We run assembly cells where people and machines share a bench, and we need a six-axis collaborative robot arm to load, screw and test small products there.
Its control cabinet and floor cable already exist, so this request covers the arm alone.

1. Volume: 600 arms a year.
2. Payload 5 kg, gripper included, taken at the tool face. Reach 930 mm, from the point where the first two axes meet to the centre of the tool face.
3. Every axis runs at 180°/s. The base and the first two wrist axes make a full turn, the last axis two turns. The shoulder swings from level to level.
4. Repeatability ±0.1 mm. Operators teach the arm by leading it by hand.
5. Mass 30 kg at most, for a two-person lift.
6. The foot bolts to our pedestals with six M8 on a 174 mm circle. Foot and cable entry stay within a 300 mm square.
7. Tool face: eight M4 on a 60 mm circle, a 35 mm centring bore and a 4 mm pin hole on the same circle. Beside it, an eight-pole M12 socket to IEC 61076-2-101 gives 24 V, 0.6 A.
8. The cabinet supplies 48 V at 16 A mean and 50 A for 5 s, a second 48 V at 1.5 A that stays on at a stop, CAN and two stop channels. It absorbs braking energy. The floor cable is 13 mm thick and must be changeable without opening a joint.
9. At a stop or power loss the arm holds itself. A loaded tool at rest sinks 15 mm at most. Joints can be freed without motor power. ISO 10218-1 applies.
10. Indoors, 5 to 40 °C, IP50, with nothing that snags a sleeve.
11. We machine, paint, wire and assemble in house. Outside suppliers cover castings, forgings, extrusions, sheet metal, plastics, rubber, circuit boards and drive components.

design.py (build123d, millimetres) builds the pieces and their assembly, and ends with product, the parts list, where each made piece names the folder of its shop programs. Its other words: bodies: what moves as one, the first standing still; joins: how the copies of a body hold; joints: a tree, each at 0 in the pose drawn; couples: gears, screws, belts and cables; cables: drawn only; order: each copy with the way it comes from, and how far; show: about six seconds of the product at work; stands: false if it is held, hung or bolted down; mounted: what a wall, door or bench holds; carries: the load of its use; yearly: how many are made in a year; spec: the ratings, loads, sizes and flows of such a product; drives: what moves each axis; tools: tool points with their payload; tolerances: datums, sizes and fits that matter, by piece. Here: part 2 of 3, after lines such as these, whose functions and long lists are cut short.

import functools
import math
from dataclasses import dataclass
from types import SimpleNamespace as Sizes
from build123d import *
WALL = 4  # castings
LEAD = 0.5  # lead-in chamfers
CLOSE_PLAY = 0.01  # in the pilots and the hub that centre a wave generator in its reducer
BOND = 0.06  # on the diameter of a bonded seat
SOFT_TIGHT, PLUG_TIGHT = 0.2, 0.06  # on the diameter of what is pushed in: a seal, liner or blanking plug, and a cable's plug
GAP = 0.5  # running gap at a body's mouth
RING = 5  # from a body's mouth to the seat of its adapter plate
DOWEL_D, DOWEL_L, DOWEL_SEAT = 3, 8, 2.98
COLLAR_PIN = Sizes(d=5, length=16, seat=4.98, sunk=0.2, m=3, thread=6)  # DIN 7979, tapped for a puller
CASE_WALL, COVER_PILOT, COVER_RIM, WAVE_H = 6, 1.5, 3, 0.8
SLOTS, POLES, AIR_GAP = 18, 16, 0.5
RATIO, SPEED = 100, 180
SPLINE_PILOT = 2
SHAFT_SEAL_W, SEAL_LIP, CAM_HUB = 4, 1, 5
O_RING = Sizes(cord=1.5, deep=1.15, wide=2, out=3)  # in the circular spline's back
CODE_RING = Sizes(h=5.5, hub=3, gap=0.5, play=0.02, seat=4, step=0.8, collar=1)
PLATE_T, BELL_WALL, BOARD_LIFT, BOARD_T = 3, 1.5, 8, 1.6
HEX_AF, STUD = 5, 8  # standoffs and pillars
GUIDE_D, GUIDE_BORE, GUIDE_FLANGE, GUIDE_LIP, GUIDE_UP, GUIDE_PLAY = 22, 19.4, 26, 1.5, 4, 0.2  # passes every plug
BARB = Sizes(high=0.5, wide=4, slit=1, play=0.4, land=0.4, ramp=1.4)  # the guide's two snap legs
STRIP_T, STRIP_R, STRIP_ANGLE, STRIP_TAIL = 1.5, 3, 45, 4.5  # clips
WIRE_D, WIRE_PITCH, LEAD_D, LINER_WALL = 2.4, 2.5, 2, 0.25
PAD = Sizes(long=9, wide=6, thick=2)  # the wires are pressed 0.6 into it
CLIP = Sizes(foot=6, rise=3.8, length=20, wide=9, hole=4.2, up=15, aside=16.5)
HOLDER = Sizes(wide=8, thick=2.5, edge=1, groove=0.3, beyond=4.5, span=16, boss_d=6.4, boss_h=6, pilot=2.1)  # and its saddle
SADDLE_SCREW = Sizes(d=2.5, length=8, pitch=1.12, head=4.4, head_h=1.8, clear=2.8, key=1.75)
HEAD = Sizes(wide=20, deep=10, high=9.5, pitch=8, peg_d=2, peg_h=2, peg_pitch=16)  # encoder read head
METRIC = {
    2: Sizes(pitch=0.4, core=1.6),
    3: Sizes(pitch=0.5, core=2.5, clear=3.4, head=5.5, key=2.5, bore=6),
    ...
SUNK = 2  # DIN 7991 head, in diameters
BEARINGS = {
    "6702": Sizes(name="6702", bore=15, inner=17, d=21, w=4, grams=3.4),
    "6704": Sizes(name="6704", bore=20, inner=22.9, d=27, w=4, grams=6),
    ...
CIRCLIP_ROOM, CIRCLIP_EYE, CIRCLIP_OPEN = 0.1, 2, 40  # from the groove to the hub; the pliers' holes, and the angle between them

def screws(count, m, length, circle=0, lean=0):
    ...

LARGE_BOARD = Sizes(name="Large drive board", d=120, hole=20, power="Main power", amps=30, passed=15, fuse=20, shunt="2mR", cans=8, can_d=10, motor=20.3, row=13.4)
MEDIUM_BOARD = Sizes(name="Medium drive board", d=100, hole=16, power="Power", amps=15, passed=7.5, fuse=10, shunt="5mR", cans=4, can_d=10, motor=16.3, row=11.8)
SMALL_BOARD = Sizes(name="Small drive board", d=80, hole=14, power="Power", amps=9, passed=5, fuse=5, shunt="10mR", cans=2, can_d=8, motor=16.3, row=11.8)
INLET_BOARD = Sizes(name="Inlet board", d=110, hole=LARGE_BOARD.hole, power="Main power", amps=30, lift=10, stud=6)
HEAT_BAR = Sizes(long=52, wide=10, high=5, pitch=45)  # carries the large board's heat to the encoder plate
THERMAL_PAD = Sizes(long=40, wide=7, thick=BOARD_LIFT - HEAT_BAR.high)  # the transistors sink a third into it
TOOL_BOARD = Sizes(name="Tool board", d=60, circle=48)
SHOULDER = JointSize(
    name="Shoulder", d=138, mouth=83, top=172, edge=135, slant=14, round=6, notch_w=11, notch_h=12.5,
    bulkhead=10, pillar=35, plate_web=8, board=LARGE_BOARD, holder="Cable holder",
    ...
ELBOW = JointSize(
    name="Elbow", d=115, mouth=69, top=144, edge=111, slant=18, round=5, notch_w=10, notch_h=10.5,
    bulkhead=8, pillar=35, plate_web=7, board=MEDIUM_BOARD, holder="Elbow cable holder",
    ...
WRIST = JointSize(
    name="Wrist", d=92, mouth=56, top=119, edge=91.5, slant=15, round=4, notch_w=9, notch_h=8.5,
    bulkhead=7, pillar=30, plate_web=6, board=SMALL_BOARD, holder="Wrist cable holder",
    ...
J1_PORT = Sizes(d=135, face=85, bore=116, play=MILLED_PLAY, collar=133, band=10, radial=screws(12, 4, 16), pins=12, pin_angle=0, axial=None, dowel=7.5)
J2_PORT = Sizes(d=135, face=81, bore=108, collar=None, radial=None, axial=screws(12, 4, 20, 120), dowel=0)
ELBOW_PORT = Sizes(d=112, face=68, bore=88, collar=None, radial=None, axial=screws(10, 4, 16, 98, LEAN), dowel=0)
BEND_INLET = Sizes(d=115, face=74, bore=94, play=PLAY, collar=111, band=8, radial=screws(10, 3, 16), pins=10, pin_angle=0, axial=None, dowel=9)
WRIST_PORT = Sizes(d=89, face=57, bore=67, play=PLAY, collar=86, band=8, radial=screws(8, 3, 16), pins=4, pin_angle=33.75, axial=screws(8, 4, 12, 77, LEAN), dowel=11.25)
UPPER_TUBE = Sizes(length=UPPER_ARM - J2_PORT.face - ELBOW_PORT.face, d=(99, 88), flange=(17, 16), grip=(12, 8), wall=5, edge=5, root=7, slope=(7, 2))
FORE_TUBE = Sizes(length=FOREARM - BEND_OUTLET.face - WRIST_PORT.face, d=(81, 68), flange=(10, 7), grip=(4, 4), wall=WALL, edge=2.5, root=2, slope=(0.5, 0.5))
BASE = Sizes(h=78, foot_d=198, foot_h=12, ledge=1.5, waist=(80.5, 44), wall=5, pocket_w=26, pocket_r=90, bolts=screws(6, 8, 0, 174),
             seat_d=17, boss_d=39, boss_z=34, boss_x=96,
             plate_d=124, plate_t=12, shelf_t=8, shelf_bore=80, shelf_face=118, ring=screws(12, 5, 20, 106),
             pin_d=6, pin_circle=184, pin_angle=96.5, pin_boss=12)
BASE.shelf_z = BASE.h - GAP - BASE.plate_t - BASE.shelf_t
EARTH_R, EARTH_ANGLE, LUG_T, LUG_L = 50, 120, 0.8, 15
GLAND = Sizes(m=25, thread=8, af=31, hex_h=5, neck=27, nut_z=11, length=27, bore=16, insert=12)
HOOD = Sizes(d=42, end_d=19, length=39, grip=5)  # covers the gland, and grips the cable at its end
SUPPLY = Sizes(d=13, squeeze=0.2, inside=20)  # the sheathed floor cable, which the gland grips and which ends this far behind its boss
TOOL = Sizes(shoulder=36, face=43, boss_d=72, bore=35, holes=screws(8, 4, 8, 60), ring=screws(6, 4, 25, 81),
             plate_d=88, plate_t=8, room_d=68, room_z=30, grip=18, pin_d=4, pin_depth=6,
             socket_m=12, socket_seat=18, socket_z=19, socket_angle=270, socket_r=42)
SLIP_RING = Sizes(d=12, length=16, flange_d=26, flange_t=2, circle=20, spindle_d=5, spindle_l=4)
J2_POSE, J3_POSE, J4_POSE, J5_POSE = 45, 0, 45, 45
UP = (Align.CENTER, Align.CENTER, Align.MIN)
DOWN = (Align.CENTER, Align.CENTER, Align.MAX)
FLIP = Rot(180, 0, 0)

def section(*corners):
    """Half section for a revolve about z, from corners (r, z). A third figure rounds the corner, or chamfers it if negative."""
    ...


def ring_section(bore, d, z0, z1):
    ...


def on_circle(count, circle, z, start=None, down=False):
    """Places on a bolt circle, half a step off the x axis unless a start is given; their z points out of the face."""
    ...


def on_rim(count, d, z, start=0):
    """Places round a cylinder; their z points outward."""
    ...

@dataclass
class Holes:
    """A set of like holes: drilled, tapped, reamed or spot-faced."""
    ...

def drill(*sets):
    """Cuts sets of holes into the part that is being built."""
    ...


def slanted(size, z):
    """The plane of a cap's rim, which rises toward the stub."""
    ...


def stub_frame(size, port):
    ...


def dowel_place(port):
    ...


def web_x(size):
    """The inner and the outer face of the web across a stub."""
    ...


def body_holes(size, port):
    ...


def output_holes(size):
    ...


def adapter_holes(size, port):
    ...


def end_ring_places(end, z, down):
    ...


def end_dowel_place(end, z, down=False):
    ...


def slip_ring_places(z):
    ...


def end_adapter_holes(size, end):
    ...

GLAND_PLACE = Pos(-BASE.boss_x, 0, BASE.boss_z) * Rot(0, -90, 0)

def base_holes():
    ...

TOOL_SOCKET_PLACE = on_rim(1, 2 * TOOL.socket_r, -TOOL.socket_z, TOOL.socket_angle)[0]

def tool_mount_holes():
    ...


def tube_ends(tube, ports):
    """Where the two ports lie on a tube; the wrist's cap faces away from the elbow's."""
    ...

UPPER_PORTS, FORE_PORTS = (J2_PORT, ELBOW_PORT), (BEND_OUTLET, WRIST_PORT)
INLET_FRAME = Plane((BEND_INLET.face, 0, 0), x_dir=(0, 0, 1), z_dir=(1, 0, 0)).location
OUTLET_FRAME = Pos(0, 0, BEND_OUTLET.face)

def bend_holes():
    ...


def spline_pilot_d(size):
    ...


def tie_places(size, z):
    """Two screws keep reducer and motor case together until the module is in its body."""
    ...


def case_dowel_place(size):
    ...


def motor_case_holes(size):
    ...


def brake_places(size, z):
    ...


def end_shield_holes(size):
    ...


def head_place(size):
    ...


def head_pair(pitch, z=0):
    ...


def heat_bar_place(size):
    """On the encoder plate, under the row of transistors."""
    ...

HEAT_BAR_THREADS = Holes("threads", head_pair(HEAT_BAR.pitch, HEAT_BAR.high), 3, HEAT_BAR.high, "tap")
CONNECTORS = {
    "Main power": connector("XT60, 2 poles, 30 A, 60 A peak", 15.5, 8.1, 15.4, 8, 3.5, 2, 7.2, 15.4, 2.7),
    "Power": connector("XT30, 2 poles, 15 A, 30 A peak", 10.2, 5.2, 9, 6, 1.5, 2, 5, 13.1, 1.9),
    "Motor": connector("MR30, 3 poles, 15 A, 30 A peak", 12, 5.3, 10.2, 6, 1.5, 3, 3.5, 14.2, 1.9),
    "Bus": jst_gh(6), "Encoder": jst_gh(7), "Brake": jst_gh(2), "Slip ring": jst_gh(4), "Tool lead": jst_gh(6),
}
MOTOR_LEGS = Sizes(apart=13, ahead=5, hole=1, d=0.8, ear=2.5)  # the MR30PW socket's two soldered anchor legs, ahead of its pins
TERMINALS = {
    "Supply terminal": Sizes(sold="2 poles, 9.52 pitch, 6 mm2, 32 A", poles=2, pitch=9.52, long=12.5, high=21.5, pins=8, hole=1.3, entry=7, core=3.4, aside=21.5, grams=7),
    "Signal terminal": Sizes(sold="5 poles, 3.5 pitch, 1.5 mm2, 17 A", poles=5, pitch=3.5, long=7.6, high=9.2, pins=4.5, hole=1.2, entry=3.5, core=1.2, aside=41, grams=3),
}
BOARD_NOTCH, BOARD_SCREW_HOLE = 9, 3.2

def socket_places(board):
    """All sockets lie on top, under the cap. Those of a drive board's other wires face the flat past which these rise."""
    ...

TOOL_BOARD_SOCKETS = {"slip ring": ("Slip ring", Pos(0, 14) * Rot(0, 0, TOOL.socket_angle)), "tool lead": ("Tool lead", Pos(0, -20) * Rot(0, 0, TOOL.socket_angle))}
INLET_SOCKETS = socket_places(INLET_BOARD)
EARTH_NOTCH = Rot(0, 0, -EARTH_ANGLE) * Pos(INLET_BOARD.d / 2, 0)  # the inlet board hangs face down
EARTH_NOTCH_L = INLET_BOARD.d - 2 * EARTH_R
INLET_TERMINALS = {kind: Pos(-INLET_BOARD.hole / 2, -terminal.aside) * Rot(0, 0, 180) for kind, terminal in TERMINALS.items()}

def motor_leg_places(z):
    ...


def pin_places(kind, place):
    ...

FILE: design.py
def inlet_board_outline():
    """A disc with a hole for the wires, and a notch that passes the earth screw and its key"""
    with BuildSketch() as sketch:
        Circle(INLET_BOARD.d / 2)
        Circle(INLET_BOARD.hole / 2, mode=Mode.SUBTRACT)
        with Locations(EARTH_NOTCH):
            SlotCenterToCenter(EARTH_NOTCH_L, BOARD_NOTCH, mode=Mode.SUBTRACT)
    return sketch.sketch


def make_inlet_board():
    with BuildPart() as bare:
        extrude(inlet_board_outline(), BOARD_T)
        drill(Holes("screw holes", on_circle(4, SHOULDER.post_circle, BOARD_T), BOARD_SCREW_HOLE, BOARD_T),
              *[Holes("pin holes", pin_places(kind, place), (CONNECTORS | TERMINALS)[kind].hole, BOARD_T)
                for kind, place in (INLET_SOCKETS["tube power"], *INLET_TERMINALS.items())])
    return bare.part


def tool_board_outline():
    with BuildSketch() as sketch:
        Circle(TOOL_BOARD.d / 2)
    return sketch.sketch


def make_tool_board():
    with BuildPart() as bare:
        extrude(tool_board_outline(), BOARD_T)
        drill(Holes("screw holes", on_circle(4, TOOL_BOARD.circle, BOARD_T), BOARD_SCREW_HOLE, BOARD_T))
    return bare.part


def guide_windows():
    """The flange is notched over each barb, so that the mould needs no slide."""
    with BuildPart() as windows:
        with BuildSketch(Plane.XY.offset(-WALL - BARB.play)):
            Rectangle(GUIDE_FLANGE + 4, BARB.wide)
        extrude(amount=GUIDE_LIP + WALL + BARB.play, taper=-4)
        Hole((GUIDE_D - GUIDE_PLAY) / 2)
    return windows.part


def make_cable_guide():
    r, bore, catch = (GUIDE_D - GUIDE_PLAY) / 2, GUIDE_BORE / 2, -WALL - BARB.play
    tip = catch - BARB.land - BARB.ramp
    with BuildPart() as guide:
        revolve(section((bore, GUIDE_LIP, 1), (GUIDE_FLANGE / 2, GUIDE_LIP), (GUIDE_FLANGE / 2, 0), (r, 0), (r - 0.05, -WALL, -0.3),
                        (bore + 0.05, -WALL), (bore, 0)), Axis.Z)
        Box(GUIDE_FLANGE, BARB.wide + 2 * BARB.slit, WALL, align=DOWN, mode=Mode.SUBTRACT)
        add(guide_windows(), mode=Mode.SUBTRACT)
        with BuildPart():
            revolve(section((bore, 0), (r, 0), (r, catch), (r + BARB.high, catch), (r + BARB.high, catch - BARB.land), (r - 0.3, tip), (bore + 0.1, tip)), Axis.Z)
            Box(GUIDE_FLANGE, BARB.wide, -tip, align=DOWN, mode=Mode.INTERSECT)
    return guide.part


def make_cable_clip():
    """A strip whose foot is screwed down at the origin and whose raised finger presses a rubber pad on the wires."""
    lean, mitre = CLIP.rise / math.tan(math.radians(STRIP_ANGLE)), STRIP_T * math.tan(math.radians(STRIP_ANGLE / 2))
    knee, wide = CLIP.foot + lean, STRIP_R + STRIP_T
    with BuildPart() as clip:
        extrude(section((-STRIP_TAIL, 0), (CLIP.foot, 0, wide), (knee, CLIP.rise, STRIP_R), (CLIP.length, CLIP.rise),
                        (CLIP.length, CLIP.rise + STRIP_T), (knee - mitre, CLIP.rise + STRIP_T, wide), (CLIP.foot - mitre, STRIP_T, STRIP_R),
                        (-STRIP_TAIL, STRIP_T)), CLIP.wide / 2, both=True)
        Hole(CLIP.hole / 2)
    return clip.part


def clamp_y(board):
    """Where the holder grips the wires: beside the board's hole, on its +y side."""
    return board.hole / 2 + HOLDER.beyond


def saddle_screw_places(z):
    return on_circle(2, HOLDER.span, z, 0)


def make_cable_holder(size):
    """A nylon yoke on two of the board's screws. The wires lie in three grooves of its rounded bed, between two bosses that stop the saddle."""
    eyes, bed = on_circle(4, size.post_circle, 0)[:2], Pos(0, clamp_y(size.board))
    bosses = [bed * place for place in saddle_screw_places(0)]
    with BuildPart() as holder:
        with BuildSketch():
            with BuildLine():
                FilletPolyline(*[place.position for place in (eyes[0], *bosses, eyes[1])], radius=HOLDER.wide / 2 + 2)
                offset(amount=HOLDER.wide / 2)
            make_face()
        extrude(amount=HOLDER.thick)
        fillet(holder.edges().group_by(Axis.Z)[-1], HOLDER.edge)
        with Locations(*bosses):
            Cone(HOLDER.boss_d / 2, HOLDER.boss_d / 2 - 0.2, HOLDER.boss_h, align=UP)
            Hole(HOLDER.pilot / 2)
        with Locations(*eyes):
            Hole(METRIC[3].clear / 2)
        with BuildSketch(Plane.XZ.offset(-bed.position.Y)):
            with Locations((0, HOLDER.thick - HOLDER.groove + WIRE_D / 2)), GridLocations(WIRE_PITCH, 0, 3, 1):
                Circle(WIRE_D / 2)
        extrude(amount=HOLDER.wide, both=True, mode=Mode.SUBTRACT)
    return holder.part


def make_cable_saddle():
    with BuildPart() as saddle:
        with BuildSketch():
            SlotCenterToCenter(HOLDER.span, HOLDER.wide)
        extrude(amount=HOLDER.thick)
        fillet(saddle.edges().group_by(Axis.Z)[-1], HOLDER.edge)
        with Locations(*saddle_screw_places(0)):
            Hole(SADDLE_SCREW.clear / 2)
    return saddle.part


def make_cable_pad():
    with BuildPart() as pad:
        with BuildSketch():
            RectangleRounded(PAD.long, PAD.wide, 1)
        extrude(amount=PAD.thick)
    return pad.part


# ---------------------------------------------------------------- bought parts of a drive module
ROLLER, OIL_SEAL, CUP_WALL, CUP_BOSS = 3, 3.5, 0.5, 2.5


def make_outer_race(size):
    """Outer ring of the crossed roller bearing, with the reducer's mounting flange."""
    r, mid, back = size.race_d / 2 + 0.1, size.race_w - ROLLER - 2, size.gear_l - size.spline_w
    with BuildPart() as race:
        revolve(section((r + OIL_SEAL, 1), (size.nose_d / 2, 1, -LEAD), (size.nose_d / 2, size.flange_z), (size.gear_d / 2, size.flange_z), (size.gear_d / 2, back),
                        (r + 2, back), (r + 2, size.race_w), (r, size.race_w), (r, mid + ROLLER), (r + ROLLER, mid), (r, mid - ROLLER),
                        (r, 1 + OIL_SEAL), (r + OIL_SEAL, 1 + OIL_SEAL)), Axis.Z)
        drill(*reducer_holes(size))
    return race.part


def reducer_holes(size):
    ring = size.mount
    return [Holes("module screw holes", on_circle(ring.count, ring.circle, size.gear_l), METRIC[ring.m].clear, size.gear_flange),
            Holes("tie screw holes", tie_places(size, size.flange_z), METRIC[3].clear, size.gear_flange)]


def race_threads(size):
    ring = size.output
    return Holes("output threads", on_circle(ring.count, ring.circle, 0, down=True), ring.m, ring.length - size.plate_web + 2, "tap")


def make_inner_race(size):
    r, bore, mid, seal = size.race_d / 2, size.race_bore / 2, size.race_w - ROLLER - 2, size.race_w - SHAFT_SEAL_W
    with BuildPart() as race:
        revolve(section((bore, 0, -LEAD), (r, 0, -LEAD), (r, mid - ROLLER), (r + ROLLER, mid), (r, mid + ROLLER), (r, size.race_w),
                        (bore, size.race_w), (bore, seal), (bore - 1.5, seal), (bore - 1.5, seal - 2), (bore, seal - 2)), Axis.Z)
        drill(race_threads(size))
    return race.part


def make_oil_seal(size):
    r, top = size.race_d / 2, 1 + OIL_SEAL
    out = r + 0.1 + OIL_SEAL
    with BuildPart() as seal:
        revolve(section((r + 0.5, 1), (out, 1), (out, top), (out - 1, top), (out - 1, 2), (r + 1.4, 2), (r + 1, top - 0.5), (r, top - 0.5)), Axis.Z)
    return seal.part


def make_shaft_seal(bore, d):
    """Radial lip seal; its back stands on z = 0 and its lip faces the grease."""
    r, out, w = (bore - SOFT_TIGHT) / 2, (d + SOFT_TIGHT) / 2, SHAFT_SEAL_W
    with BuildPart() as seal:
        revolve(section((r + 0.5, 0), (out, 0, -0.3), (out, w), (out - 1, w), (out - 1, 1), (r + 1.4, 1), (r + 1, w - 0.5), (r, w - 0.5)), Axis.Z)
    return seal.part


def o_ring_d(size):
    return spline_pilot_d(size) + 2 * O_RING.out


def make_o_ring(size):
    with BuildPart() as ring:
        with Locations((0, 0, size.gear_l - O_RING.deep + O_RING.cord / 2)):
            Torus(o_ring_d(size) / 2, O_RING.cord / 2)
    return ring.part


def make_circular_spline(size):
    r, pilot, front, back = size.pitch_d / 2 + 0.1, (spline_pilot_d(size) - CLOSE_PLAY) / 2, size.gear_l - size.spline_w, size.gear_l + SPLINE_PILOT
    with BuildPart() as spline:
        revolve(section((r, front), (size.gear_d / 2, front), (size.gear_d / 2, size.gear_l), (pilot, size.gear_l), (pilot, back, -LEAD), (r, back)), Axis.Z)
        revolve(ring_section(o_ring_d(size) - O_RING.wide, o_ring_d(size) + O_RING.wide, size.gear_l - O_RING.deep, size.gear_l), Axis.Z, mode=Mode.SUBTRACT)
        drill(*reducer_holes(size))
    return spline.part


def make_flexspline(size):
    r, bore, z, teeth = size.pitch_d / 2, size.race_bore / 2, size.race_w, size.gear_l - size.spline_w
    with BuildPart() as cup:
        revolve(section((bore, z), (r - CUP_WALL, z, 1.5), (r - CUP_WALL, teeth), (r, teeth), (r, size.gear_l), (r - 2 * CUP_WALL, size.gear_l),
                        (r - 2 * CUP_WALL, z + CUP_WALL, 1), (bore + 6, z + CUP_WALL), (bore + 6, z + CUP_BOSS), (bore, z + CUP_BOSS)), Axis.Z)
    return cup.part


def shaft_hole(size, play, flats_play):
    """The outline of the rotor shaft's ends: a round with two flats."""
    with BuildSketch() as sketch:
        Circle((size.end_d + play) / 2)
        Rectangle(size.flats + flats_play, 2 * size.end_d, mode=Mode.INTERSECT)
    return sketch.sketch


CAM_SCREW, RING_SCREW = screws(2, 3, 4), screws(1, 2, 3)
CAM_FLATS_PLAY = 0.2  # the round centres the wave generator; its set screws take this up


def cam_threads(size):
    """Two set screws in the wave generator's hub bear on the shaft's flats. They are tightened to 0.6 N m at the shoulder, 0.2 at the elbow
    and 0.15 at the wrists; more would dent the hollow shaft."""
    return Holes("set screw threads", on_rim(CAM_SCREW.count, size.flats + 2 * CAM_SCREW.length, size.cam_z - CAM_HUB / 2), CAM_SCREW.m, CAM_SCREW.length, "tap")


def make_wave_generator(size):
    """The cam in its thin ball bearing, drawn round"""
    r, hub, z0, z1 = size.pitch_d / 2 - 2 * CUP_WALL - 0.1, size.flats / 2 + CAM_SCREW.length, size.hub_z, size.gear_l
    front, back = size.cam_z, size.gear_l - 0.5
    with BuildPart() as cam:
        revolve(section((0, z0), (hub, z0), (hub, front), (r - 4, front), (r - 4, front + 1), (r - 1, front + 1), (r - 1, front), (r, front), (r, back),
                        (r - 1, back), (r - 1, back - 1), (r - 4, back - 1), (r - 4, back), (hub, back), (hub, z1), (0, z1)), Axis.Z)
        extrude(shaft_hole(size, CLOSE_PLAY, CAM_FLATS_PLAY), size.top, mode=Mode.SUBTRACT)
        drill(cam_threads(size))
    return cam.part


def coils(size):
    """The slot windings, seen along the axis."""
    inner, outer = size.rotor_d / 2 + AIR_GAP + 1, size.stator_d / 2 - 2.5
    half = math.tan(math.pi / SLOTS) * 0.9
    with BuildSketch() as sketch:
        with PolarLocations(0, SLOTS):
            Polygon((inner, -inner * half), (outer, -outer * half), (outer, outer * half), (inner, inner * half), align=None)
    return sketch.sketch


def make_stator(size):
    r, bore, z = size.stator_d / 2, size.rotor_d / 2 + AIR_GAP, size.stack_z
    with BuildPart() as stator:
        revolve(section((bore, z), (r, z, -LEAD), (r, z + size.stack), (bore, z + size.stack)), Axis.Z)
        extrude(Pos(0, 0, z - size.end_turns) * coils(size), size.stack + 2 * size.end_turns)
    return stator.part


def make_rotor(size):
    r, bore, z = size.rotor_d / 2, size.rotor_bore / 2, size.stack_z
    with BuildPart() as rotor:
        revolve(section((bore, z, -LEAD), (r, z), (r, z + size.stack), (bore, z + size.stack)), Axis.Z)
        with Locations(*on_circle(POLES, size.rotor_d, z)):
            Box(4, 1, size.stack, align=UP, mode=Mode.SUBTRACT)
    return rotor.part


BRAKE_PLATE, BRAKE_DISC, BRAKE_GRIP = 1.5, 2, 6


def make_brake(size):
    """Friction plate, armature, springs and coil; the shut rim catches the dust that the disc throws off."""
    r, bore, z, room = size.brake_d / 2, size.end_d / 2 + 1, size.cover_z, size.brake_d / 2 - 7
    low, high = z + BRAKE_PLATE, z + BRAKE_PLATE + BRAKE_DISC + 0.4
    with BuildPart() as brake:
        revolve(section((bore, z), (r, z), (r, z + size.brake_h, -LEAD), (bore, z + size.brake_h), (bore, high), (room, high), (room, low), (bore, low)), Axis.Z)
        drill(Holes("screw holes", brake_places(size, z + size.brake_h), METRIC[3].clear, size.brake_h, counterbore=(METRIC[3].bore - 0.2, size.brake_h - BRAKE_GRIP)))
    return brake.part


def make_brake_disc(size):
    with BuildPart() as disc:
        with Locations((0, 0, size.cover_z + BRAKE_PLATE + 0.2)):
            Cylinder(size.brake_d / 2 - 7.5, BRAKE_DISC, align=UP)
        extrude(shaft_hole(size, BOND, BOND), size.top, mode=Mode.SUBTRACT)
    return disc.part


def code_ring_thread(bore):
    return Holes("set screw thread", on_rim(RING_SCREW.count, bore + 2 * RING_SCREW.length, CODE_RING.hub / 2, 180), RING_SCREW.m, RING_SCREW.length + 0.2, "tap")


def make_code_ring(size, bore):
    """A magnetic track on a steel hub with a set screw."""
    r, hub = size.code_d / 2, bore / 2 + RING_SCREW.length
    with BuildPart() as ring:
        revolve(section((bore / 2, 0, -0.2), (hub, 0), (hub, CODE_RING.hub), (r, CODE_RING.hub), (r, CODE_RING.h), (bore / 2, CODE_RING.h, -0.2)), Axis.Z)
        drill(code_ring_thread(bore))
    return ring.part


HEAD_THREADS = Holes("read head threads", head_pair(HEAD.pitch), 3, 6.5, "tap")


def make_read_head():
    with BuildPart() as head:
        Box(HEAD.deep, HEAD.wide, HEAD.high, align=DOWN)
        chamfer(head.edges().filter_by(Axis.Z), 1)
        drill(HEAD_THREADS)
        with Locations(*head_pair(HEAD.peg_pitch)):
            Cylinder(HEAD.peg_d / 2, HEAD.peg_h, align=UP)
        chamfer(head.edges().group_by(Axis.Z)[-1], 0.3)
    return head.part


def make_wave_washer(bearing):
    with BuildPart() as washer:
        revolve(ring_section(max(bearing.d - 5, bearing.inner + 0.6), bearing.d - 0.5, 0, WAVE_H), Axis.Z)
    return washer.part


SOCKET_WALL = 0.6


def plug_nose(kind):
    """How far a plug enters its socket."""
    return 0.6 * CONNECTORS[kind].long


def keyed_outline(kind, inset):
    """A connector seen from its mouth; two cut corners key it."""
    plug = CONNECTORS[kind]
    with BuildSketch(Plane.YZ) as sketch:
        with Locations((0, plug.high / 2)):
            Rectangle(plug.wide - 2 * inset, plug.high - 2 * inset)
        chamfer(sketch.vertices().group_by(Axis.X)[0], 0.3 * (plug.high - 2 * inset))
    return sketch.sketch


def make_socket(kind):
    with BuildPart() as socket:
        extrude(keyed_outline(kind, 0), -CONNECTORS[kind].long)
        extrude(keyed_outline(kind, SOCKET_WALL), -plug_nose(kind), mode=Mode.SUBTRACT)
        if kind == "Motor":
            with Locations(*motor_leg_places(0)):
                Box(MOTOR_LEGS.ear, MOTOR_LEGS.ear, MOTOR_LEGS.ear, align=UP)
                Cylinder(MOTOR_LEGS.d / 2, BOARD_T + 0.5, align=DOWN)
    return socket.part


def terminal_entries(kind):
    """Where the cores enter a terminal; their z points out."""
    block = TERMINALS[kind]
    return [Pos(0, (k - (block.poles - 1) / 2) * block.pitch, block.entry) * Rot(0, 90, 0) for k in range(block.poles)]


def make_terminal(kind):
    block = TERMINALS[kind]
    with BuildPart() as terminal:
        Box(block.long, block.poles * block.pitch, block.high, align=(Align.MAX, Align.CENTER, Align.MIN))
        drill(Holes("entries", terminal_entries(kind), block.core + 0.6, block.pins),
              Holes("screw wells", pin_places(kind, Pos(0, 0, block.high - BOARD_T)), 0.6 * block.pitch, 2))
    return terminal.part


def make_plug(kind):
    with BuildPart() as plug:
        extrude(keyed_outline(kind, 0), CONNECTORS[kind].grip)
        extrude(keyed_outline(kind, SOCKET_WALL - PLUG_TIGHT / 2), -plug_nose(kind))
    return plug.part


def liner_ends(size):
    return -size.plate_web, size.board_z - 0.5


def make_liner(size):
    """Thin PTFE tubing, on which the wires slide as the cable tube turns."""
    with BuildPart() as liner:
        revolve(ring_section(size.tube_bore - 2 * LINER_WALL, size.tube_bore + SOFT_TIGHT, *liner_ends(size)), Axis.Z)
    return liner.part


def spindle_section(play):
    r, z = SLIP_RING.spindle_d / 2 + play, SLIP_RING.length - WRIST.plate_web
    return section((0, z - 8 - play), (r, z - 8 - play), (r, z - 5), (r + 1, z - 4), (r, z - 3), (r, z + SLIP_RING.spindle_l), (0, z + SLIP_RING.spindle_l))


def make_slip_ring():
    r, flange, z = SLIP_RING.d / 2, SLIP_RING.flange_d / 2, -WRIST.plate_web
    with BuildPart() as capsule:
        revolve(section((0, z - SLIP_RING.flange_t), (flange, z - SLIP_RING.flange_t), (flange, z), (r, z), (r, z + SLIP_RING.length, -LEAD),
                        (0, z + SLIP_RING.length)), Axis.Z)
        revolve(spindle_section(0.05), Axis.Z, mode=Mode.SUBTRACT)
        drill(Holes("screw holes", slip_ring_places(-SLIP_RING.flange_t), 3.2, SLIP_RING.flange_t))
    return capsule.part


def make_slip_ring_spindle():
    with BuildPart() as spindle:
        revolve(spindle_section(0), Axis.Z)
    return spindle.part


# ---------------------------------------------------------------- standard parts
@functools.cache
def make_cap_screw(m, length):
    with BuildPart() as screw:
        Cylinder(METRIC[m].head / 2, m, align=UP)
        Cylinder(m / 2, length, align=DOWN)
        with BuildSketch(Plane.XY.offset(m)):
            RegularPolygon(METRIC[m].key / 2, 6, major_radius=False)
        extrude(amount=-0.55 * m, mode=Mode.SUBTRACT)
    return screw.part


@functools.cache
def make_sunk_screw(m, length):
    head = SUNK * m / 2
    with BuildPart() as screw:
        revolve(section((0, 0), (head, 0), (m / 2, m / 2 - head), (m / 2, -length), (0, -length)), Axis.Z)
        with BuildSketch():
            RegularPolygon((METRIC[m].key - 0.5) / 2, 6, major_radius=False)
        extrude(amount=-0.44 * m, mode=Mode.SUBTRACT)
    return screw.part


def make_set_screw(screw):
    with BuildPart() as grub:
        revolve(section((0, 0), (screw.m / 2, 0), (screw.m / 2, -screw.length, -0.12 * screw.m), (0, -screw.length)), Axis.Z)
        with BuildSketch():
            RegularPolygon(screw.m / 4, 6, major_radius=False)
        extrude(amount=-0.55 * screw.m, mode=Mode.SUBTRACT)
    return grub.part


def make_saddle_screw():
    r, head = SADDLE_SCREW.d / 2, SADDLE_SCREW.head / 2
    with BuildPart() as screw:
        revolve(section((0, SADDLE_SCREW.head_h), (head, SADDLE_SCREW.head_h, 0.8), (head, 0), (r, 0), (r, -SADDLE_SCREW.length, -0.3), (0, -SADDLE_SCREW.length)), Axis.Z)
        with BuildSketch(Plane.XY.offset(SADDLE_SCREW.head_h)):
            RegularPolygon(SADDLE_SCREW.key / 2, 6, major_radius=False)
        extrude(amount=-1, mode=Mode.SUBTRACT)
    return screw.part


def standoff_depth(length):
    return min(length - 2, 9)


def make_standoff(length, stud=STUD):
    with BuildPart() as standoff:
        with BuildSketch():
            RegularPolygon(HEX_AF / 2, 6, major_radius=False, rotation=30)
        extrude(amount=length)
        Cylinder(1.5, stud, align=DOWN)
        drill(Holes("thread", [Pos(0, 0, length)], 3, standoff_depth(length)))
    return standoff.part


def make_clinch_nut():
    with BuildPart() as nut:
        Cylinder(6.3 / 2, 1.5, align=UP)
        Cylinder(CLIP.hole / 2, 0.9, align=DOWN)
        Hole(1.5)
    return nut.part


def make_dowel():
    with BuildPart() as dowel:
        Cylinder(DOWEL_D / 2, DOWEL_L, align=UP)
        chamfer(dowel.edges().filter_by(GeomType.CIRCLE), 0.3)
    return dowel.part


PULLER_THREAD = Holes("puller thread", [Pos()], METRIC[COLLAR_PIN.m].core, COLLAR_PIN.thread, through=False)


def make_collar_pin():
    with BuildPart() as pin:
        Cylinder(COLLAR_PIN.d / 2, COLLAR_PIN.length, align=DOWN)
        chamfer(pin.edges().filter_by(GeomType.CIRCLE), LEAD)
        drill(PULLER_THREAD)
    return pin.part


def make_circlip(clip):
    """As it sits in its groove, with its lugs between the shaft's flats; its width is drawn even"""
    r = clip.groove_d / 2
    with BuildPart() as ring:
        revolve(Rot(0, 0, 90 + CIRCLIP_OPEN / 2) * ring_section(clip.groove_d, 2 * (r + clip.back), 0, clip.thick), Axis.Z, 360 - CIRCLIP_OPEN)
        with PolarLocations(r + clip.lug - CIRCLIP_EYE + 0.1, 2, 90 - CIRCLIP_OPEN / 2, CIRCLIP_OPEN, endpoint=True):
            Cylinder(CIRCLIP_EYE - 0.1, clip.thick, align=UP)
            Hole(CIRCLIP_EYE / 2)
    return ring.part


def make_bearing_ring(bearing, outer):
    r, w, mid = bearing.inner / 2 + 0.05 * outer, bearing.w, bearing.w / 2
    seat = [(bearing.d / 2, w, -0.3), (bearing.d / 2, 0, -0.3)] if outer else [(bearing.bore / 2, w), (bearing.bore / 2, 0)]
    with BuildPart() as ring:
        revolve(section((r, 0), (r, mid - 1), (r + 1, mid), (r, mid + 1), (r, w), *seat), Axis.Z)
    return ring.part


def make_gland():
    """M25 x 1.5 to EN 62444."""
    r, bore = GLAND.af / 2 - 0.2, GLAND.bore / 2
    with BuildPart() as gland:
        revolve(section((0, -GLAND.thread), (GLAND.m / 2, -GLAND.thread), (GLAND.m / 2, 1), (GLAND.neck / 2, 1), (GLAND.neck / 2, GLAND.nut_z + 1),
                        (r, GLAND.nut_z + 1), (r, GLAND.length, 5), (0, GLAND.length)), Axis.Z)
        for z, height in ((0, GLAND.hex_h), (GLAND.nut_z, GLAND.hex_h + 1)):
            with BuildPart():
                with BuildSketch(Plane.XY.offset(z)):
                    RegularPolygon(GLAND.af / 2 + 1, 6, major_radius=False)
                extrude(amount=height)
                revolve(section((0, z), (r + 4, z, -2), (r + 4, z + height, -2), (0, z + height)), Axis.Z, mode=Mode.INTERSECT)
        Hole(bore)
    return gland.part


def make_gland_insert():
    """The sealing ring, as the dome nut closes it on the cable's sheath."""
    with BuildPart() as insert:
        revolve(ring_section(SUPPLY.d - SUPPLY.squeeze, GLAND.bore, GLAND.length - 1 - GLAND.insert, GLAND.length - 1), Axis.Z)
    return insert.part


def make_gland_hood():
    """Rubber hood, pushed over the gland's hexagons; for a spanner it slides back along the cable. Its rim is as wide as the boss, to clear the foot."""
    r, end, cable = HOOD.d / 2, HOOD.end_d / 2, (SUPPLY.d - SUPPLY.squeeze) / 2
    bore = (GLAND.af / 2 + 1) / math.cos(math.radians(30)) - SOFT_TIGHT / 2
    knee, grip = GLAND.nut_z + GLAND.hex_h + 2, HOOD.length - HOOD.grip
    with BuildPart() as hood:
        revolve(section((bore, 0), (BASE.boss_d / 2, 0), (r, 2), (r, knee + 0.5, 10), (end, HOOD.length, 2), (cable, HOOD.length),
                        (cable, grip), (end + 0.5, grip), (bore, knee)), Axis.Z)
    return hood.part


def make_earth_lug():
    with BuildPart() as lug:
        with BuildSketch():
            Circle(4)
            Rectangle(LUG_L, 4, align=(Align.MAX, Align.CENTER))
            Circle(2.15, mode=Mode.SUBTRACT)
        extrude(amount=LUG_T)
        with Locations(Pos(-LUG_L, 0, 2.2) * Rot(0, 90, 0)):
            Cylinder(2, 7, align=UP)
    return lug.part


SOCKET_L = 10
SOCKET_HEAD = Sizes(d=16, high=11, af=14, thread=8, carrier=8.2, key=1.5, circle=5.5)  # M12 x 1, A-coded, to IEC 61076-2-101
SOCKET_COLLAR = Sizes(top_d=18, foot_d=36, below=0.5, gap=0.1)  # below the socket's face, and off the mount's skin


def make_tool_socket():
    """M12 panel socket: the plug screws into the thread round the keyed contact carrier. The spanner flats stand clear of the mount's skin."""
    head = SOCKET_HEAD
    with BuildPart() as socket:
        Cylinder(TOOL.socket_m / 2, SOCKET_L, align=DOWN)
        Cylinder(head.d / 2, head.high, align=UP)
        revolve(ring_section(head.carrier, TOOL.socket_m, head.high - head.thread, head.high), Axis.Z, mode=Mode.SUBTRACT)
        with Locations(*on_circle(1, head.carrier, head.high, 180)):
            Cylinder(head.key / 2, head.thread, align=DOWN, mode=Mode.SUBTRACT)
        with Locations(*on_circle(2, head.af + 4, WRIST.r - TOOL.socket_r, 0)):
            Box(4, head.d, head.high, align=UP, mode=Mode.SUBTRACT)
        drill(Holes("contacts", [*on_circle(7, head.circle, head.high, 0), Pos(0, 0, head.high)], 1, head.thread))
    return socket.part


def make_socket_collar():
    """Rubber collar, pushed on the socket's head, that slopes down to the mount's skin. It ends below the face, clear of the plug's nut."""
    bore, top = (SOCKET_HEAD.d - SOFT_TIGHT) / 2, SOCKET_HEAD.high - SOCKET_COLLAR.below
    with BuildPart() as collar:
        revolve(section((bore, 0), (SOCKET_COLLAR.foot_d / 2, 0), (SOCKET_COLLAR.top_d / 2, top, 1), (bore, top)), Axis.Z)
        with Locations(Pos(0, 0, -TOOL.socket_r) * Rot(0, 90, 0)):
            Cylinder(WRIST.r + SOCKET_COLLAR.gap, WRIST.d, mode=Mode.SUBTRACT)
    return collar.part


def make_blanking_plug():
    """Shuts the back of the tool face's bore."""
    r, z = (TOOL.bore + SOFT_TIGHT) / 2, -TOOL.room_z
    with BuildPart() as plug:
        revolve(section((0, z + 1), (r + 1.5, z + 1), (r + 1.5, z), (r, z), (r, z - 4, -0.3), (r - 1, z - 4), (r - 1, z), (0, z)), Axis.Z)
    return plug.part

# ---------------------------------------------------------------- the chain of frames
ONTO = Pos(0, 0, RING)  # from a collar to the mouth of the joint whose plate it holds
J1_FRAME = Pos(0, 0, BASE.h)
J2_OUTPUT = J1_FRAME * stub_frame(SHOULDER, J1_PORT) * ONTO
J2_FRAME = J2_OUTPUT * Rot(0, 0, -J2_POSE)
UPPER_FRAME = J2_FRAME * stub_frame(SHOULDER, J2_PORT)
J3_FRAME = UPPER_FRAME * tube_ends(UPPER_TUBE, UPPER_PORTS)[1] * stub_frame(ELBOW, ELBOW_PORT).inverse()
J3_OUTPUT = J3_FRAME * Rot(0, 0, -90 - J3_POSE)
BEND_FRAME = J3_OUTPUT * (INLET_FRAME * ONTO).inverse()
FORE_FRAME = BEND_FRAME * OUTLET_FRAME
WRIST_STUB = stub_frame(WRIST, WRIST_PORT)
J4_FRAME = FORE_FRAME * tube_ends(FORE_TUBE, FORE_PORTS)[1] * WRIST_STUB.inverse()
J4_OUTPUT = J4_FRAME * Rot(0, 0, J4_POSE)
J5_FRAME = J4_OUTPUT * (WRIST_STUB * ONTO).inverse()
J5_OUTPUT = J5_FRAME * Rot(0, 0, J5_POSE)
J6_FRAME = J5_OUTPUT * (WRIST_STUB * ONTO).inverse()

# housing, output: the links that a joint's body and its adapter plate belong to; sense: whether its axis runs with the frame's z
# Ranges are the controller's, with no hard stops; it also keeps the links apart, as the wrist would meet the shoulder at J3's lower end.
JOINTS = J1, J2, J3, J4, J5, J6 = [
    Sizes(name="J1", size=SHOULDER, body="J1 body", port=J1_PORT, frame=J1_FRAME, out=J1_FRAME, plate="Base adapter plate",
          housing="shoulder", output="base", sense=1, range=(-180, 180)),
    Sizes(name="J2", size=SHOULDER, body="J2 body", port=J2_PORT, frame=J2_FRAME, out=J2_OUTPUT, plate="Shoulder adapter plate",
          housing="upper arm", output="shoulder", sense=-1, range=(-90 - J2_POSE, 90 - J2_POSE)),
    Sizes(name="J3", size=ELBOW, body="Elbow body", port=ELBOW_PORT, frame=J3_FRAME, out=J3_OUTPUT, plate="Elbow adapter plate",
          housing="upper arm", output="forearm", sense=-1, range=(-70 - J3_POSE, 240 - J3_POSE)),
    Sizes(name="J4", size=WRIST, body="Wrist body", port=WRIST_PORT, frame=J4_FRAME, out=J4_OUTPUT, plate="Wrist adapter plate",
          housing="forearm", output="wrist 1", sense=1, range=(-180 - J4_POSE, 180 - J4_POSE)),
    Sizes(name="J5", size=WRIST, body="Wrist body", port=WRIST_PORT, frame=J5_FRAME, out=J5_OUTPUT, plate="Wrist adapter plate",
          housing="wrist 1", output="wrist 2", sense=1, range=(-180 - J5_POSE, 180 - J5_POSE)),
    Sizes(name="J6", size=WRIST, body="Wrist body", port=WRIST_PORT, frame=J6_FRAME, out=J6_FRAME, plate="Tool adapter plate",
          housing="wrist 2", output="tool", sense=1, range=(-360, 360)),
]
LINKS = ["base", "shoulder", "upper arm", "forearm", "wrist 1", "wrist 2", "tool"]

# ---------------------------------------------------------------- parts list
RED, BLACK = "#e8251a paint", "black paint"
NYLON = "PA6-GF30"
CAST, BAR = "aluminium A356", "aluminium 6061-T6"


def threads(*sets):
    return [{"male": False, "d": holes.d, "pitch": METRIC[holes.d].pitch, "from": place.position, "to": (place * Pos(0, 0, -holes.depth)).position}
            for holes in sets if holes.kind == "tap" for place in holes.places]


def stud_thread(m, length):
    return [{"male": True, "d": m, "pitch": METRIC[m].pitch, "from": [0, 0, 0], "to": [0, 0, -length]}]


def every(groups):
    return [holes for sets in vars(groups).values() for holes in sets]


def made(name, material, finish, holes=()):
    piece = {"folder": name.lower().replace(" ", "_"), "material": material, "finish": finish}
    return {name: piece | ({"threads": threads(*holes)} if threads(*holes) else {})}


def bought(name, sold, material, finish, grams, **more):
    return {name: {"bought": sold, "material": material, "finish": finish, "grams": round(grams, 1), **more}}


def bought_standoff(name, length, stud=STUD):
    tapped = threads(Holes("thread", [Pos(0, 0, length)], 3, standoff_depth(length), "tap"))
    return bought(name, f"hexagon standoff M3 x {length}, male-female", "steel", "zinc steel", 0.15 * length, threads=tapped + stud_thread(3, stud))


def bought_shaft_seal(bore, d):
    return bought(f"Shaft seal {bore}x{d}", f"radial shaft seal {bore} x {d} x {SHAFT_SEAL_W}, low-friction lip", "rubber FKM", "black rubber", d / 12)


def bought_code_ring(name, size, bore):
    return bought(name, f"magnetic encoder ring {bore} x {size.code_d} with set screw hub", "steel", "blackened steel", size.code_d / 2.5,
                  threads=threads(code_ring_thread(bore)))


def bought_bearing(bearing):
    """A rotor's bearings have the wider clearance C3, part of which their tight seats take up."""
    clearance = " C3" if bearing in (SHOULDER.bearing, ELBOW.bearing, WRIST.bearing) else ""
    sold = f"sealed ball bearing {bearing.name}-2RS{clearance}, {bearing.bore} x {bearing.d} x {bearing.w}"
    return {**bought(f"Bearing {bearing.name} inner ring", sold, "steel", "steel", 0.4 * bearing.grams),
            **bought(f"Bearing {bearing.name} outer ring", sold, "steel", "steel", 0.6 * bearing.grams)}


def bought_connector(kind):
    plug = CONNECTORS[kind]
    finish = "yellow plastic" if plug.hole else "white plastic"
    return {**bought(f"{kind} socket", f"angled keyed socket {plug.sold}", "PA6", finish, plug.grams),
            **bought(f"{kind} plug", f"keyed plug {plug.sold}", "PA6", finish, plug.grams)}


def joint_pieces(size):
    n = size.name
    reducer = (f"hollow strain wave reducer size {size.gear}, ratio {RATIO}:1, high-torque type with slim flange, rated {size.gear_rated} N m, "
               f"peak {size.gear_peak} N m, with crossed roller bearing for {size.tilt} N m")
    motor = f"frameless brushless servo motor {size.stator_d} x {size.stack}, 48 V {size.watts} W, {size.torque} N m at 3000 rpm"
    brake = f"spring-applied power-off brake {size.brake} N m, 48 V 6 W"
    encoder = f"dual magnetic ring encoder {size.code_d} mm, 19 bit absolute, 3.3 V"
    return {
        **made(f"{n} cap", "PC-ABS", "black plastic"),
        **made(f"{n} cap seal", "foam", "black foam"),
        **made(f"{n} seam band", "rubber NBR", "#3a3a3a rubber"),
        **made(f"{n} motor case", BAR, "aluminium", every(motor_case_holes(size))),
        **made(f"{n} end shield", BAR, "aluminium", end_shield_holes(size)),
        **made(f"{n} rotor shaft", "steel C45", "blackened steel"),
        **made(f"{n} cable tube", "stainless steel 304", "stainless steel"),
        **made(f"{n} encoder plate", BAR, "aluminium"),
        **made(size.holder, NYLON, "black plastic"),
        **bought(f"{n} output bearing outer ring", reducer, "steel", "steel", 0.48 * size.gear_grams),
        **bought(f"{n} output bearing inner ring", reducer, "steel", "steel", 0.22 * size.gear_grams, threads=threads(race_threads(size))),
        **bought(f"{n} circular spline", reducer, "steel", "blackened steel", 0.21 * size.gear_grams),
        **bought(f"{n} flexspline", reducer, "steel", "steel", 0.03 * size.gear_grams),
        **bought(f"{n} wave generator", reducer, "steel", "steel", 0.06 * size.gear_grams, threads=threads(cam_threads(size))),
        **bought(f"{n} oil seal", reducer, "rubber NBR", "black rubber", 3),
        **bought(f"{n} O-ring", reducer, "rubber NBR", "black rubber", 0.5),
        **bought_shaft_seal(*size.nose_seal), **bought_shaft_seal(*size.case_seal),
        **bought(f"Wave washer {size.bearing.d}", f"wave spring washer for a {size.bearing.d} mm bearing bore, free height 2",
                 "spring steel", "blackened steel", size.bearing.d / 40, flexible=True),
        **bought(f"Retaining ring {size.bearing.bore}", f"retaining ring (circlip) DIN 471 {size.bearing.bore} x {size.circlip.thick}",
                 "spring steel", "blackened steel", size.circlip.grams, flexible=True),
        **bought(f"{n} tube liner", f"PTFE tubing {size.tube_bore} x {LINER_WALL}", "PTFE", "white plastic", size.tube_bore / 5),
        **bought(f"{n} stator", motor, "steel", "copper", size.motor_grams[0]),
        **bought(f"{n} rotor", motor, "steel", "steel", size.motor_grams[1]),
        **bought(f"{n} brake", brake, "steel", "blackened steel", 0.95 * size.brake_grams),
        **bought(f"{n} brake disc", brake, "steel", "steel", 0.05 * size.brake_grams),
        **bought_code_ring(f"{n} motor encoder ring", size, size.code_seat),
        **bought_code_ring(f"{n} output encoder ring", size, size.steady.bore),
        **bought(f"{n} encoder read head", f"read head of a {encoder}", "PBT-GF30", "black plastic", 4, threads=threads(HEAD_THREADS)),
        **bought_standoff(f"Standoff M3x{size.standoff}", size.standoff),
        **bought_standoff(f"Standoff M3x{size.pillar}", size.pillar),
    }


pieces = {
    **made("Base", CAST, BLACK, every(base_holes())),
    **made("J1 body", CAST, RED, every(body_holes(SHOULDER, J1_PORT))),
    **made("J2 body", CAST, RED, every(body_holes(SHOULDER, J2_PORT))),
    **made("Elbow body", CAST, RED, every(body_holes(ELBOW, ELBOW_PORT))),
    **made("Wrist body", CAST, RED, every(body_holes(WRIST, WRIST_PORT))),
    **made("Upper tube", CAST, RED),
    **made("Bend", CAST, RED, bend_holes()[1]),
    **made("Forearm tube", CAST, RED),
    **made("Tool mount", BAR, BLACK, every(tool_mount_holes())),
    **made("Base adapter plate", BAR, "aluminium", end_adapter_holes(SHOULDER, BASE)),
    **made("Shoulder adapter plate", BAR, RED, adapter_holes(SHOULDER, J1_PORT).radial),
    **made("Elbow adapter plate", BAR, RED, adapter_holes(ELBOW, BEND_INLET).radial),
    **made("Wrist adapter plate", BAR, RED, adapter_holes(WRIST, WRIST_PORT).radial),
    **made("Tool adapter plate", BAR, "aluminium", end_adapter_holes(WRIST, TOOL)),
    **joint_pieces(SHOULDER), **joint_pieces(ELBOW), **joint_pieces(WRIST),
    **made(LARGE_BOARD.name, "FR4", "green plastic"),
    **made(MEDIUM_BOARD.name, "FR4", "green plastic"),
    **made(SMALL_BOARD.name, "FR4", "green plastic"),
    **made(TOOL_BOARD.name, "FR4", "green plastic"),
    **made(INLET_BOARD.name, "FR4", "green plastic"),
    **made("Heat bar", BAR, "aluminium", [HEAT_BAR_THREADS]),
    **bought("Thermal pad", f"soft insulating thermal pad {THERMAL_PAD.long} x {THERMAL_PAD.wide} x {THERMAL_PAD.thick}, 5 W/mK, self-adhesive", "silicone", "grey rubber", 2.5),
    **made("Cable guide", "PA6", "white plastic"),
    **made("Cable clip", "phosphor bronze", "bronze"),
    "Clinch nut": {"bought": "CLINCH M3"},
    **made("Cable saddle", NYLON, "black plastic"),
    **bought("Saddle screw", f"thread-forming pan head screw for plastics {SADDLE_SCREW.d} x {SADDLE_SCREW.length}, T8", "steel", "zinc steel", 0.4,
             threads=[{"male": True, "d": SADDLE_SCREW.d, "pitch": -SADDLE_SCREW.pitch, "from": [0, 0, 0], "to": [0, 0, -SADDLE_SCREW.length]}]),
    **bought("Cable pad", f"self-adhesive rubber pad {PAD.long} x {PAD.wide} x {PAD.thick}, 70 Shore A", "rubber NBR", "black rubber", 0.1),
    **bought_standoff("Board standoff", BOARD_LIFT),
    **bought_standoff("Inlet standoff", INLET_BOARD.lift, INLET_BOARD.stud),
    **{kind: bought(kind, f"screw terminal block, {block.sold}", "PA6", "green plastic", block.grams)[kind] for kind, block in TERMINALS.items()},
    **{name: piece for kind in CONNECTORS for name, piece in bought_connector(kind).items()},
    **bought("Power coupling", f"keyed cable socket {CONNECTORS['Power'].sold}", "PA6", "yellow plastic", 1.5),
    **bought("Bus coupling", f"keyed cable socket for {CONNECTORS['Bus'].sold}", "PA6", "white plastic", 0.3),
    **{name: piece for bearing in BEARINGS.values() for name, piece in bought_bearing(bearing).items()},
    **bought("Slip ring", "capsule slip ring 12 mm with flange, 4 gold contacts, 2 A", "PA6", "black plastic", 6),
    **bought("Slip ring spindle", "capsule slip ring 12 mm with flange, 4 gold contacts, 2 A", "PA6", "black plastic", 2),
    **bought("Blanking plug", f"push-in blanking plug for a {TOOL.bore} mm bore", "LDPE", "black plastic", 1.5),
    "Dowel": {"bought": f"ISO2338 {DOWEL_D}x{DOWEL_L}"},
    **bought("Collar pin", f"hardened dowel pin with internal thread DIN 7979 {COLLAR_PIN.d} m6 x {COLLAR_PIN.length}", "steel", "steel", 2.2),
    **bought("Cable gland", "cable gland M25 x 1.5 with strain relief for 9 to 16 mm, nickel-plated brass", "brass", "chrome", 70, threads=stud_thread(GLAND.m, GLAND.thread)),
    **bought("Gland insert", "cable gland M25 x 1.5 with strain relief for 9 to 16 mm, nickel-plated brass", "rubber NBR", "black rubber", 3),
    **bought("Earth lug", "ring terminal M4 for 1.5 mm2", "copper", "zinc steel", 1),
    **made("Gland hood", "rubber NBR", "black rubber"),
    **made("Socket collar", "rubber NBR", "black rubber"),
    **bought("Tool socket", "M12 panel socket, 8 poles, keyed, 30 V DC 2 A", "brass", "chrome", 12, threads=stud_thread(TOOL.socket_m, SOCKET_L)),
}

# ---------------------------------------------------------------- copies, joins and order of assembly
places, bodies, joins, couples, drives = {}, {link: [] for link in LINKS}, [], [], []


def fit(piece, body, *where):
    """Sets copies of a piece on a body, and gives their names."""
    known = places.setdefault(piece, [])
    names = [f"{piece}-{len(known) + k + 1}" for k in range(len(where))]
    known += where
    bodies.setdefault(body, []).extend(names)
    return names


def way(frame, sign=1):
    return [round(sign * part, 6) for part in frame.z_axis.direction]


def put(names, frame=None, travel=0):
    """A step of the order: the copies come along the frame's z, from behind it if travel is negative."""
    return {"put": names, "from": way(frame, math.copysign(1, travel)), "travel": abs(travel)} if travel else {"put": names}


def put_round(names, frame, *moves):
    """A step in several straight moves, given in the frame from the copies' place outward."""
    return {"put": names, "path": [[round(part, 3) for part in (frame * Pos(move)).position - frame.position] for move in moves]}


def group(name, steps, frame=None, travel=0):
    return [{"group": name, "steps": steps}, put([f"@{name}"], frame, travel)]


def screw_in(m, length, body, frame, where):
    """The steps that drive a set of socket screws, with thread lock."""
    name = f"Socket screw M{m}x{length}, thread lock"
    pieces[name] = {"bought": f"ISO4762 M{m}x{length}"}
    where = [frame * place for place in where]
    return [put(fit(name, body, *where), where[0], length + 2)]


def drive_in(piece, length, body, frame, where):
    """The steps that drive screws or pins one by one, each along its own axis."""
    return [put(fit(piece, body, frame * place), frame * place, length + 2) for place in where]


def sunk_screw(kind, ring):
    """Lists a ring's countersunk screw, and gives its name."""
    name = f"{kind} screw M{ring.m}x{ring.length}, thread lock"
    pieces.update(bought(name, f"countersunk socket screw DIN 7991 M{ring.m} x {ring.length}, class 10.9", "steel", "zinc steel",
                         ring.m ** 2 * ring.length / 160, threads=stud_thread(ring.m, ring.length)))
    return name


def fit_bearing(bearing, fixed, turning, place):
    return fit(f"Bearing {bearing.name} outer ring", fixed, place) + fit(f"Bearing {bearing.name} inner ring", turning, place)


def set_screws(screw, holes, body, frame):
    """Steps that tighten a hub's set screws, with thread lock."""
    name = f"Set screw M{screw.m}x{screw.length}, thread lock"
    pieces[name] = {"bought": f"ISO4026 M{screw.m}x{screw.length}"}
    return [put(fit(name, body, place), place, screw.length + 1) for place in holes.at(frame).places]


def fit_shaft_seal(seal, holder, body, place):
    name = fit("Shaft seal {}x{}".format(*seal), body, place)
    joins.append([*name, *holder, "press"])
    return put(name, place, 50)


def plug_in(kind, socket, body, place):
    """The step that brings a plug down in front of its socket and pushes it home; its sprung contacts hold it."""
    plug = fit(f"{kind} plug", body, place)
    joins.append([*plug, *socket, "press"])
    return put_round(plug, place, (plug_nose(kind) + 0.5, 0, 0), (0, 0, 15))


def fit_sockets(sockets, board, body, deck):
    """The steps that solder sockets on a board, and those that plug the leads in."""
    soldered, plugged = [], []
    for kind, place in sockets.values():
        place = deck * Pos(0, 0, BOARD_T) * place
        socket = fit(f"{kind} socket", body, place)
        joins.append([*socket, *board, "solder"])
        soldered.append(put(socket, place, 5))
        plugged.append(plug_in(kind, socket, body, place))
    return soldered, plugged


def fit_dowel(holder, body, place):
    """The step that presses a dowel half way into a face."""
    dowel = fit("Dowel", body, place * Pos(0, 0, -DOWEL_L / 2))
    joins.append([*dowel, *holder, "press"])
    return put(dowel, place, DOWEL_L)


def build_module(joint):
    """Motor, brake, motor encoder and reducer, as one unit. Both bearings are pressed on the loose shaft by their inner rings;
    the case seal follows the rotor, over a fitting sleeve that covers the flats."""
    size, frame, fixed, rotor = joint.size, joint.frame, joint.housing, f"{joint.name} rotor"

    def own(part, body, z=0):
        return fit(f"{size.name} {part}", body, (joint.out if body == joint.output else frame) * Pos(0, 0, z))

    case, stator, shield = own("motor case", fixed), own("stator", fixed), own("end shield", fixed)
    shaft, magnets, cam = own("rotor shaft", rotor), own("rotor", rotor), own("wave generator", rotor)
    code, cup = own("motor encoder ring", rotor, size.motor_ring_z), own("flexspline", joint.output)
    race = own("output bearing inner ring", joint.output)
    reducer = own("output bearing outer ring", fixed) + own("circular spline", fixed) + own("oil seal", fixed) + own("O-ring", fixed) + race + cup
    front, rear = (fit_bearing(size.bearing, fixed, rotor, frame * Pos(0, 0, z)) for z in (size.front_z, size.rear_z))
    washer = fit(f"Wave washer {size.bearing.d}", fixed, frame * Pos(0, 0, size.rear_z + size.bearing.w))
    circlip = fit(f"Retaining ring {size.bearing.bore}", rotor, frame * Pos(0, 0, size.groove_z))
    joins.append([*circlip, *shaft, "snap"])
    joins.extend([[*stator, *case, "glue"], [*magnets, *shaft, "glue"], [front[1], *shaft, "press"], [rear[1], *shaft, "press"],
                  [front[0], *case, "glue"]])  # the front bearing locates the rotor; the rear one floats, pushed by the wave washer
    couples.append({"follows": rotor, "drive": joint.name, "ratio": RATIO if joint in (J1, J2) else -RATIO, "between": cam + cup, "unit": True})
    # rated: the motor's torque through the ratio at 80% efficiency, within the reducer's rating; peak: within its repeated peak
    drives.append({"joint": joint.name, "by": stator + magnets, "rated": size.rated, "peak": size.peak, "speed": SPEED, "brake": True})
    return [
        put(case), fit_dowel(case, fixed, frame * case_dowel_place(size)), put(stator, frame, 50),
        *group(f"{joint.name} rotor set", [put(shaft), put(magnets, frame, 70), put(front, frame, -size.front_z), put(rear, frame, 45)], frame, 90),
        fit_shaft_seal(size.case_seal, case, fixed, frame * Pos(0, 0, size.seal_z + SHAFT_SEAL_W) * FLIP),
        *group(f"{joint.name} end shield set", [put(shield), put(washer, frame, -15)], frame, 45),
        put(fit(f"Standoff M3x{size.standoff}", fixed, *[frame * p for p in on_circle(4, size.post_circle, size.post_z)]), frame, 20),
        put(own("brake", fixed) + own("brake disc", rotor), frame, 30),
        *screw_in(3, 12, fixed, frame, brake_places(size, size.cover_z + BRAKE_GRIP)),
        put(code, frame, 15), *set_screws(RING_SCREW, code_ring_thread(size.code_seat), rotor, frame * Pos(0, 0, size.motor_ring_z)),
        put(cam, frame, -size.gear_l), *set_screws(CAM_SCREW, cam_threads(size), rotor, frame), put(circlip, frame, -size.groove_z),
        *group(f"{joint.name} reducer set", [
            put(reducer), fit_shaft_seal(size.nose_seal, race, joint.output, frame * Pos(0, 0, size.race_w - SHAFT_SEAL_W))], frame, -size.gear_l),
        *screw_in(3, size.tie, fixed, frame, tie_places(size, size.flange_z))]


def fit_holder(size, body, deck):
    """The steps that screw a holder down with its board, and close the padded saddle over the wires."""
    top = deck * Pos(0, 0, BOARD_T)
    seat = top * Pos(0, clamp_y(size.board), HOLDER.boss_h)
    saddle, pad = fit("Cable saddle", body, seat), fit("Cable pad", body, seat * FLIP)
    joins.append([*pad, *saddle, "glue"])
    return [put(fit(size.holder, body, top), deck, 25), *screw_in(3, 8, body, top, on_circle(4, size.post_circle, HOLDER.thick)[:2]),
            *group(f"{saddle[0]} set", [put(saddle), put(pad, deck, -5)], deck, 25),
            put(fit("Saddle screw", body, *[seat * place for place in saddle_screw_places(HOLDER.thick)]), deck, SADDLE_SCREW.length + 2)]


def fit_heat_bar(joint):
    """The steps that screw the bar to the encoder plate. Heat paste lies under it, and in the bell's fit on the motor case."""
    place = joint.frame * heat_bar_place(joint.size)
    bar, pad = fit("Heat bar", joint.housing, place), fit("Thermal pad", joint.housing, place * Pos(0, 0, HEAT_BAR.high))
    joins.append([*pad, *bar, "glue"])
    return [put(bar, place, 10), *screw_in(3, 8, joint.housing, place * FLIP, head_pair(HEAT_BAR.pitch, PLATE_T)), put(pad, place, 10)]


def build_joint(joint):
    """A body with its module, adapter plate, encoders and board. Gives the steps, those that close it later, the plate and the body.
    The finished length of harness goes into the empty body first, through the guide, and the clip is screwed down over it."""
    size, frame, out, fixed = joint.size, joint.frame, joint.out, joint.housing
    web = frame * stub_frame(size, joint.port) * Pos(0, 0, web_x(size)[1] - joint.port.face)
    body, plate = fit(joint.body, fixed, frame), fit(joint.plate, joint.output, out)
    guide = fit("Cable guide", fixed, web * Pos(GUIDE_UP, 0, 0))
    foot = web * Pos(CLIP.up, CLIP.aside, -WALL) * Rot(0, 0, 180) * FLIP
    clip, nut = fit("Cable clip", fixed, foot), fit("Clinch nut", fixed, foot * Pos(0, 0, STRIP_T))
    tube, liner = fit(f"{size.name} cable tube", joint.output, out), fit(f"{size.name} tube liner", joint.output, out)
    ring = frame * Pos(0, 0, size.output_ring_z + CODE_RING.h) * FLIP
    code = fit(f"{size.name} output encoder ring", joint.output, ring)
    deck, head = frame * Pos(0, 0, size.board_z), frame * head_place(size)
    carrier, board = fit(f"{size.name} encoder plate", fixed, frame), fit(size.board.name, fixed, deck)
    steady = fit_bearing(size.steady, fixed, joint.output, frame * Pos(0, 0, size.plate_z + 0.5))
    soldered, plugged = fit_sockets(socket_places(size.board), board, fixed, deck)
    clip_pad = fit("Cable pad", fixed, foot * Pos(CLIP.up, 0, CLIP.rise - PAD.thick))
    joins.append([*nut, *clip, "press"])  # clinched: the strip flows into the nut's groove
    joins.extend([[*guide, *body, "snap"], [*tube, *plate, "glue"], [*liner, *tube, "press"],
                  [steady[0], *carrier, "glue"], [*clip_pad, *clip, "glue"]])
    steps = [
        put(body), put(guide, web, 20), {"group": f"{joint.name} clip set", "steps": [put(clip), put(nut, foot, 5), put(clip_pad, foot, -5)]},
        put_round([f"@{joint.name} clip set"], frame, (-20, 0, 0), (0, 0, size.top)), *screw_in(3, 12, fixed, web, [Pos(CLIP.up, CLIP.aside, 0)]),
        fit_dowel(body, fixed, frame * stub_frame(size, joint.port) * dowel_place(joint.port)),
        *group(f"{joint.name} module", build_module(joint), frame, -size.plate_z - 5),
        *screw_in(size.mount.m, size.mount.length, fixed, frame, on_circle(size.mount.count, size.mount.circle, size.flange_z, down=True)),
        *group(f"{joint.name} output set", [put(plate), put(tube, out, 20), put(liner, out, size.top)], out, -size.top),
        *screw_in(size.output.m, size.output.length, joint.output, out, output_holes(size).places),
        put(code, frame, 25), *set_screws(RING_SCREW, code_ring_thread(size.steady.bore), joint.output, ring),
        *group(f"{joint.name} encoder set", [
            put(carrier), put(steady, frame, -size.standoff - 15),
            put(fit(f"{size.name} encoder read head", fixed, head), frame, -size.standoff - 15),
            *screw_in(3, 8, fixed, head, head_pair(HEAD.pitch, PLATE_T)), *(fit_heat_bar(joint) if size is SHOULDER else [])], frame, size.standoff + 25),
        put(fit("Board standoff", fixed, *[frame * p for p in on_circle(4, size.post_circle, size.plate_z + PLATE_T)]), frame, 20),
        *group(f"{joint.name} board set", [put(board), *soldered], frame, 35),
        *screw_in(3, 6, fixed, deck, on_circle(4, size.post_circle, BOARD_T)[2:]),
        put(fit(f"Standoff M3x{size.pillar}", fixed, *[frame * p for p in on_circle(4, 2 * size.pillar_r, size.rib_z)]), frame, 45)]
    return Sizes(steps=steps, closing=[*fit_holder(size, fixed, deck), *plugged, *close_joint(joint)], plate=plate, body=body)


def close_joint(joint):
    """Seal and cap go on once the wires are plugged in."""
    size, frame, fixed = joint.size, joint.frame, joint.housing
    pieces["Cap screw M3x8, nylon patch"] = {"bought": "ISO4762 M3x8"}
    return [put(fit(f"{size.name} cap seal", fixed, frame * slanted(size, size.rim_z).location), frame, 50),
            put(fit(f"{size.name} cap", fixed, frame), frame, 60),
            put_round(fit("Cap screw M3x8, nylon patch", fixed, *[frame * p for p in on_circle(4, 2 * size.pillar_r, size.top - size.notch_h)]),
                      frame, (0, 0, 25), (-size.d, 0, 0))]


TOOL_DECK = J6_FRAME * Pos(0, 0, BOARD_LIFT - TOOL.room_z)


def build_tool_end(plate):
    """The slip ring on J6's plate, then the tool mount with its board and socket."""
    mount, stopper, board = fit("Tool mount", "tool", J6_FRAME), fit("Blanking plug", "tool", J6_FRAME), fit(TOOL_BOARD.name, "tool", TOOL_DECK)
    soldered, plugged = fit_sockets(TOOL_BOARD_SOCKETS, board, "tool", TOOL_DECK)
    socket = J6_FRAME * TOOL_SOCKET_PLACE
    outlet, collar = fit("Tool socket", "tool", socket), fit("Socket collar", "tool", socket)
    joins.append([*collar, *outlet, "press"])
    joins.append([*stopper, *mount, "press"])
    return [
        put(fit("Slip ring", "tool", J6_FRAME) + fit("Slip ring spindle", J6.housing, J6_FRAME), J6_FRAME, -25),
        *screw_in(3, 6, "tool", J6_FRAME, slip_ring_places(-SLIP_RING.flange_t)),
        fit_dowel(plate, "tool", J6_FRAME * end_dowel_place(TOOL, -GAP - TOOL.plate_t, True)),
        *group("tool mount set", [
            put(mount), put(stopper, J6_FRAME, 40), put(outlet, socket, 15), put(collar, socket, 15),
            put(fit("Board standoff", "tool", *[J6_FRAME * p for p in on_circle(4, TOOL_BOARD.circle, -TOOL.room_z)]), J6_FRAME, 40),
            *group("tool board set", [put(board), *soldered], J6_FRAME, 30),
            *screw_in(3, 6, "tool", TOOL_DECK, on_circle(4, TOOL_BOARD.circle, BOARD_T)), *plugged], J6_FRAME, -20),
        *screw_in(TOOL.ring.m, TOOL.ring.length, "tool", J6_FRAME, end_ring_places(TOOL, -GAP - TOOL.plate_t - TOOL.grip, True))]


def fit_gland():
    """The steps that screw the gland into the base and push its hood on."""
    gland, hood = fit("Cable gland", "base", GLAND_PLACE), fit("Gland hood", "base", GLAND_PLACE)
    joins.append([*hood, *gland, "press"])
    return [put(gland + fit("Gland insert", "base", GLAND_PLACE), GLAND_PLACE, 15), put(hood, GLAND_PLACE, 45)]
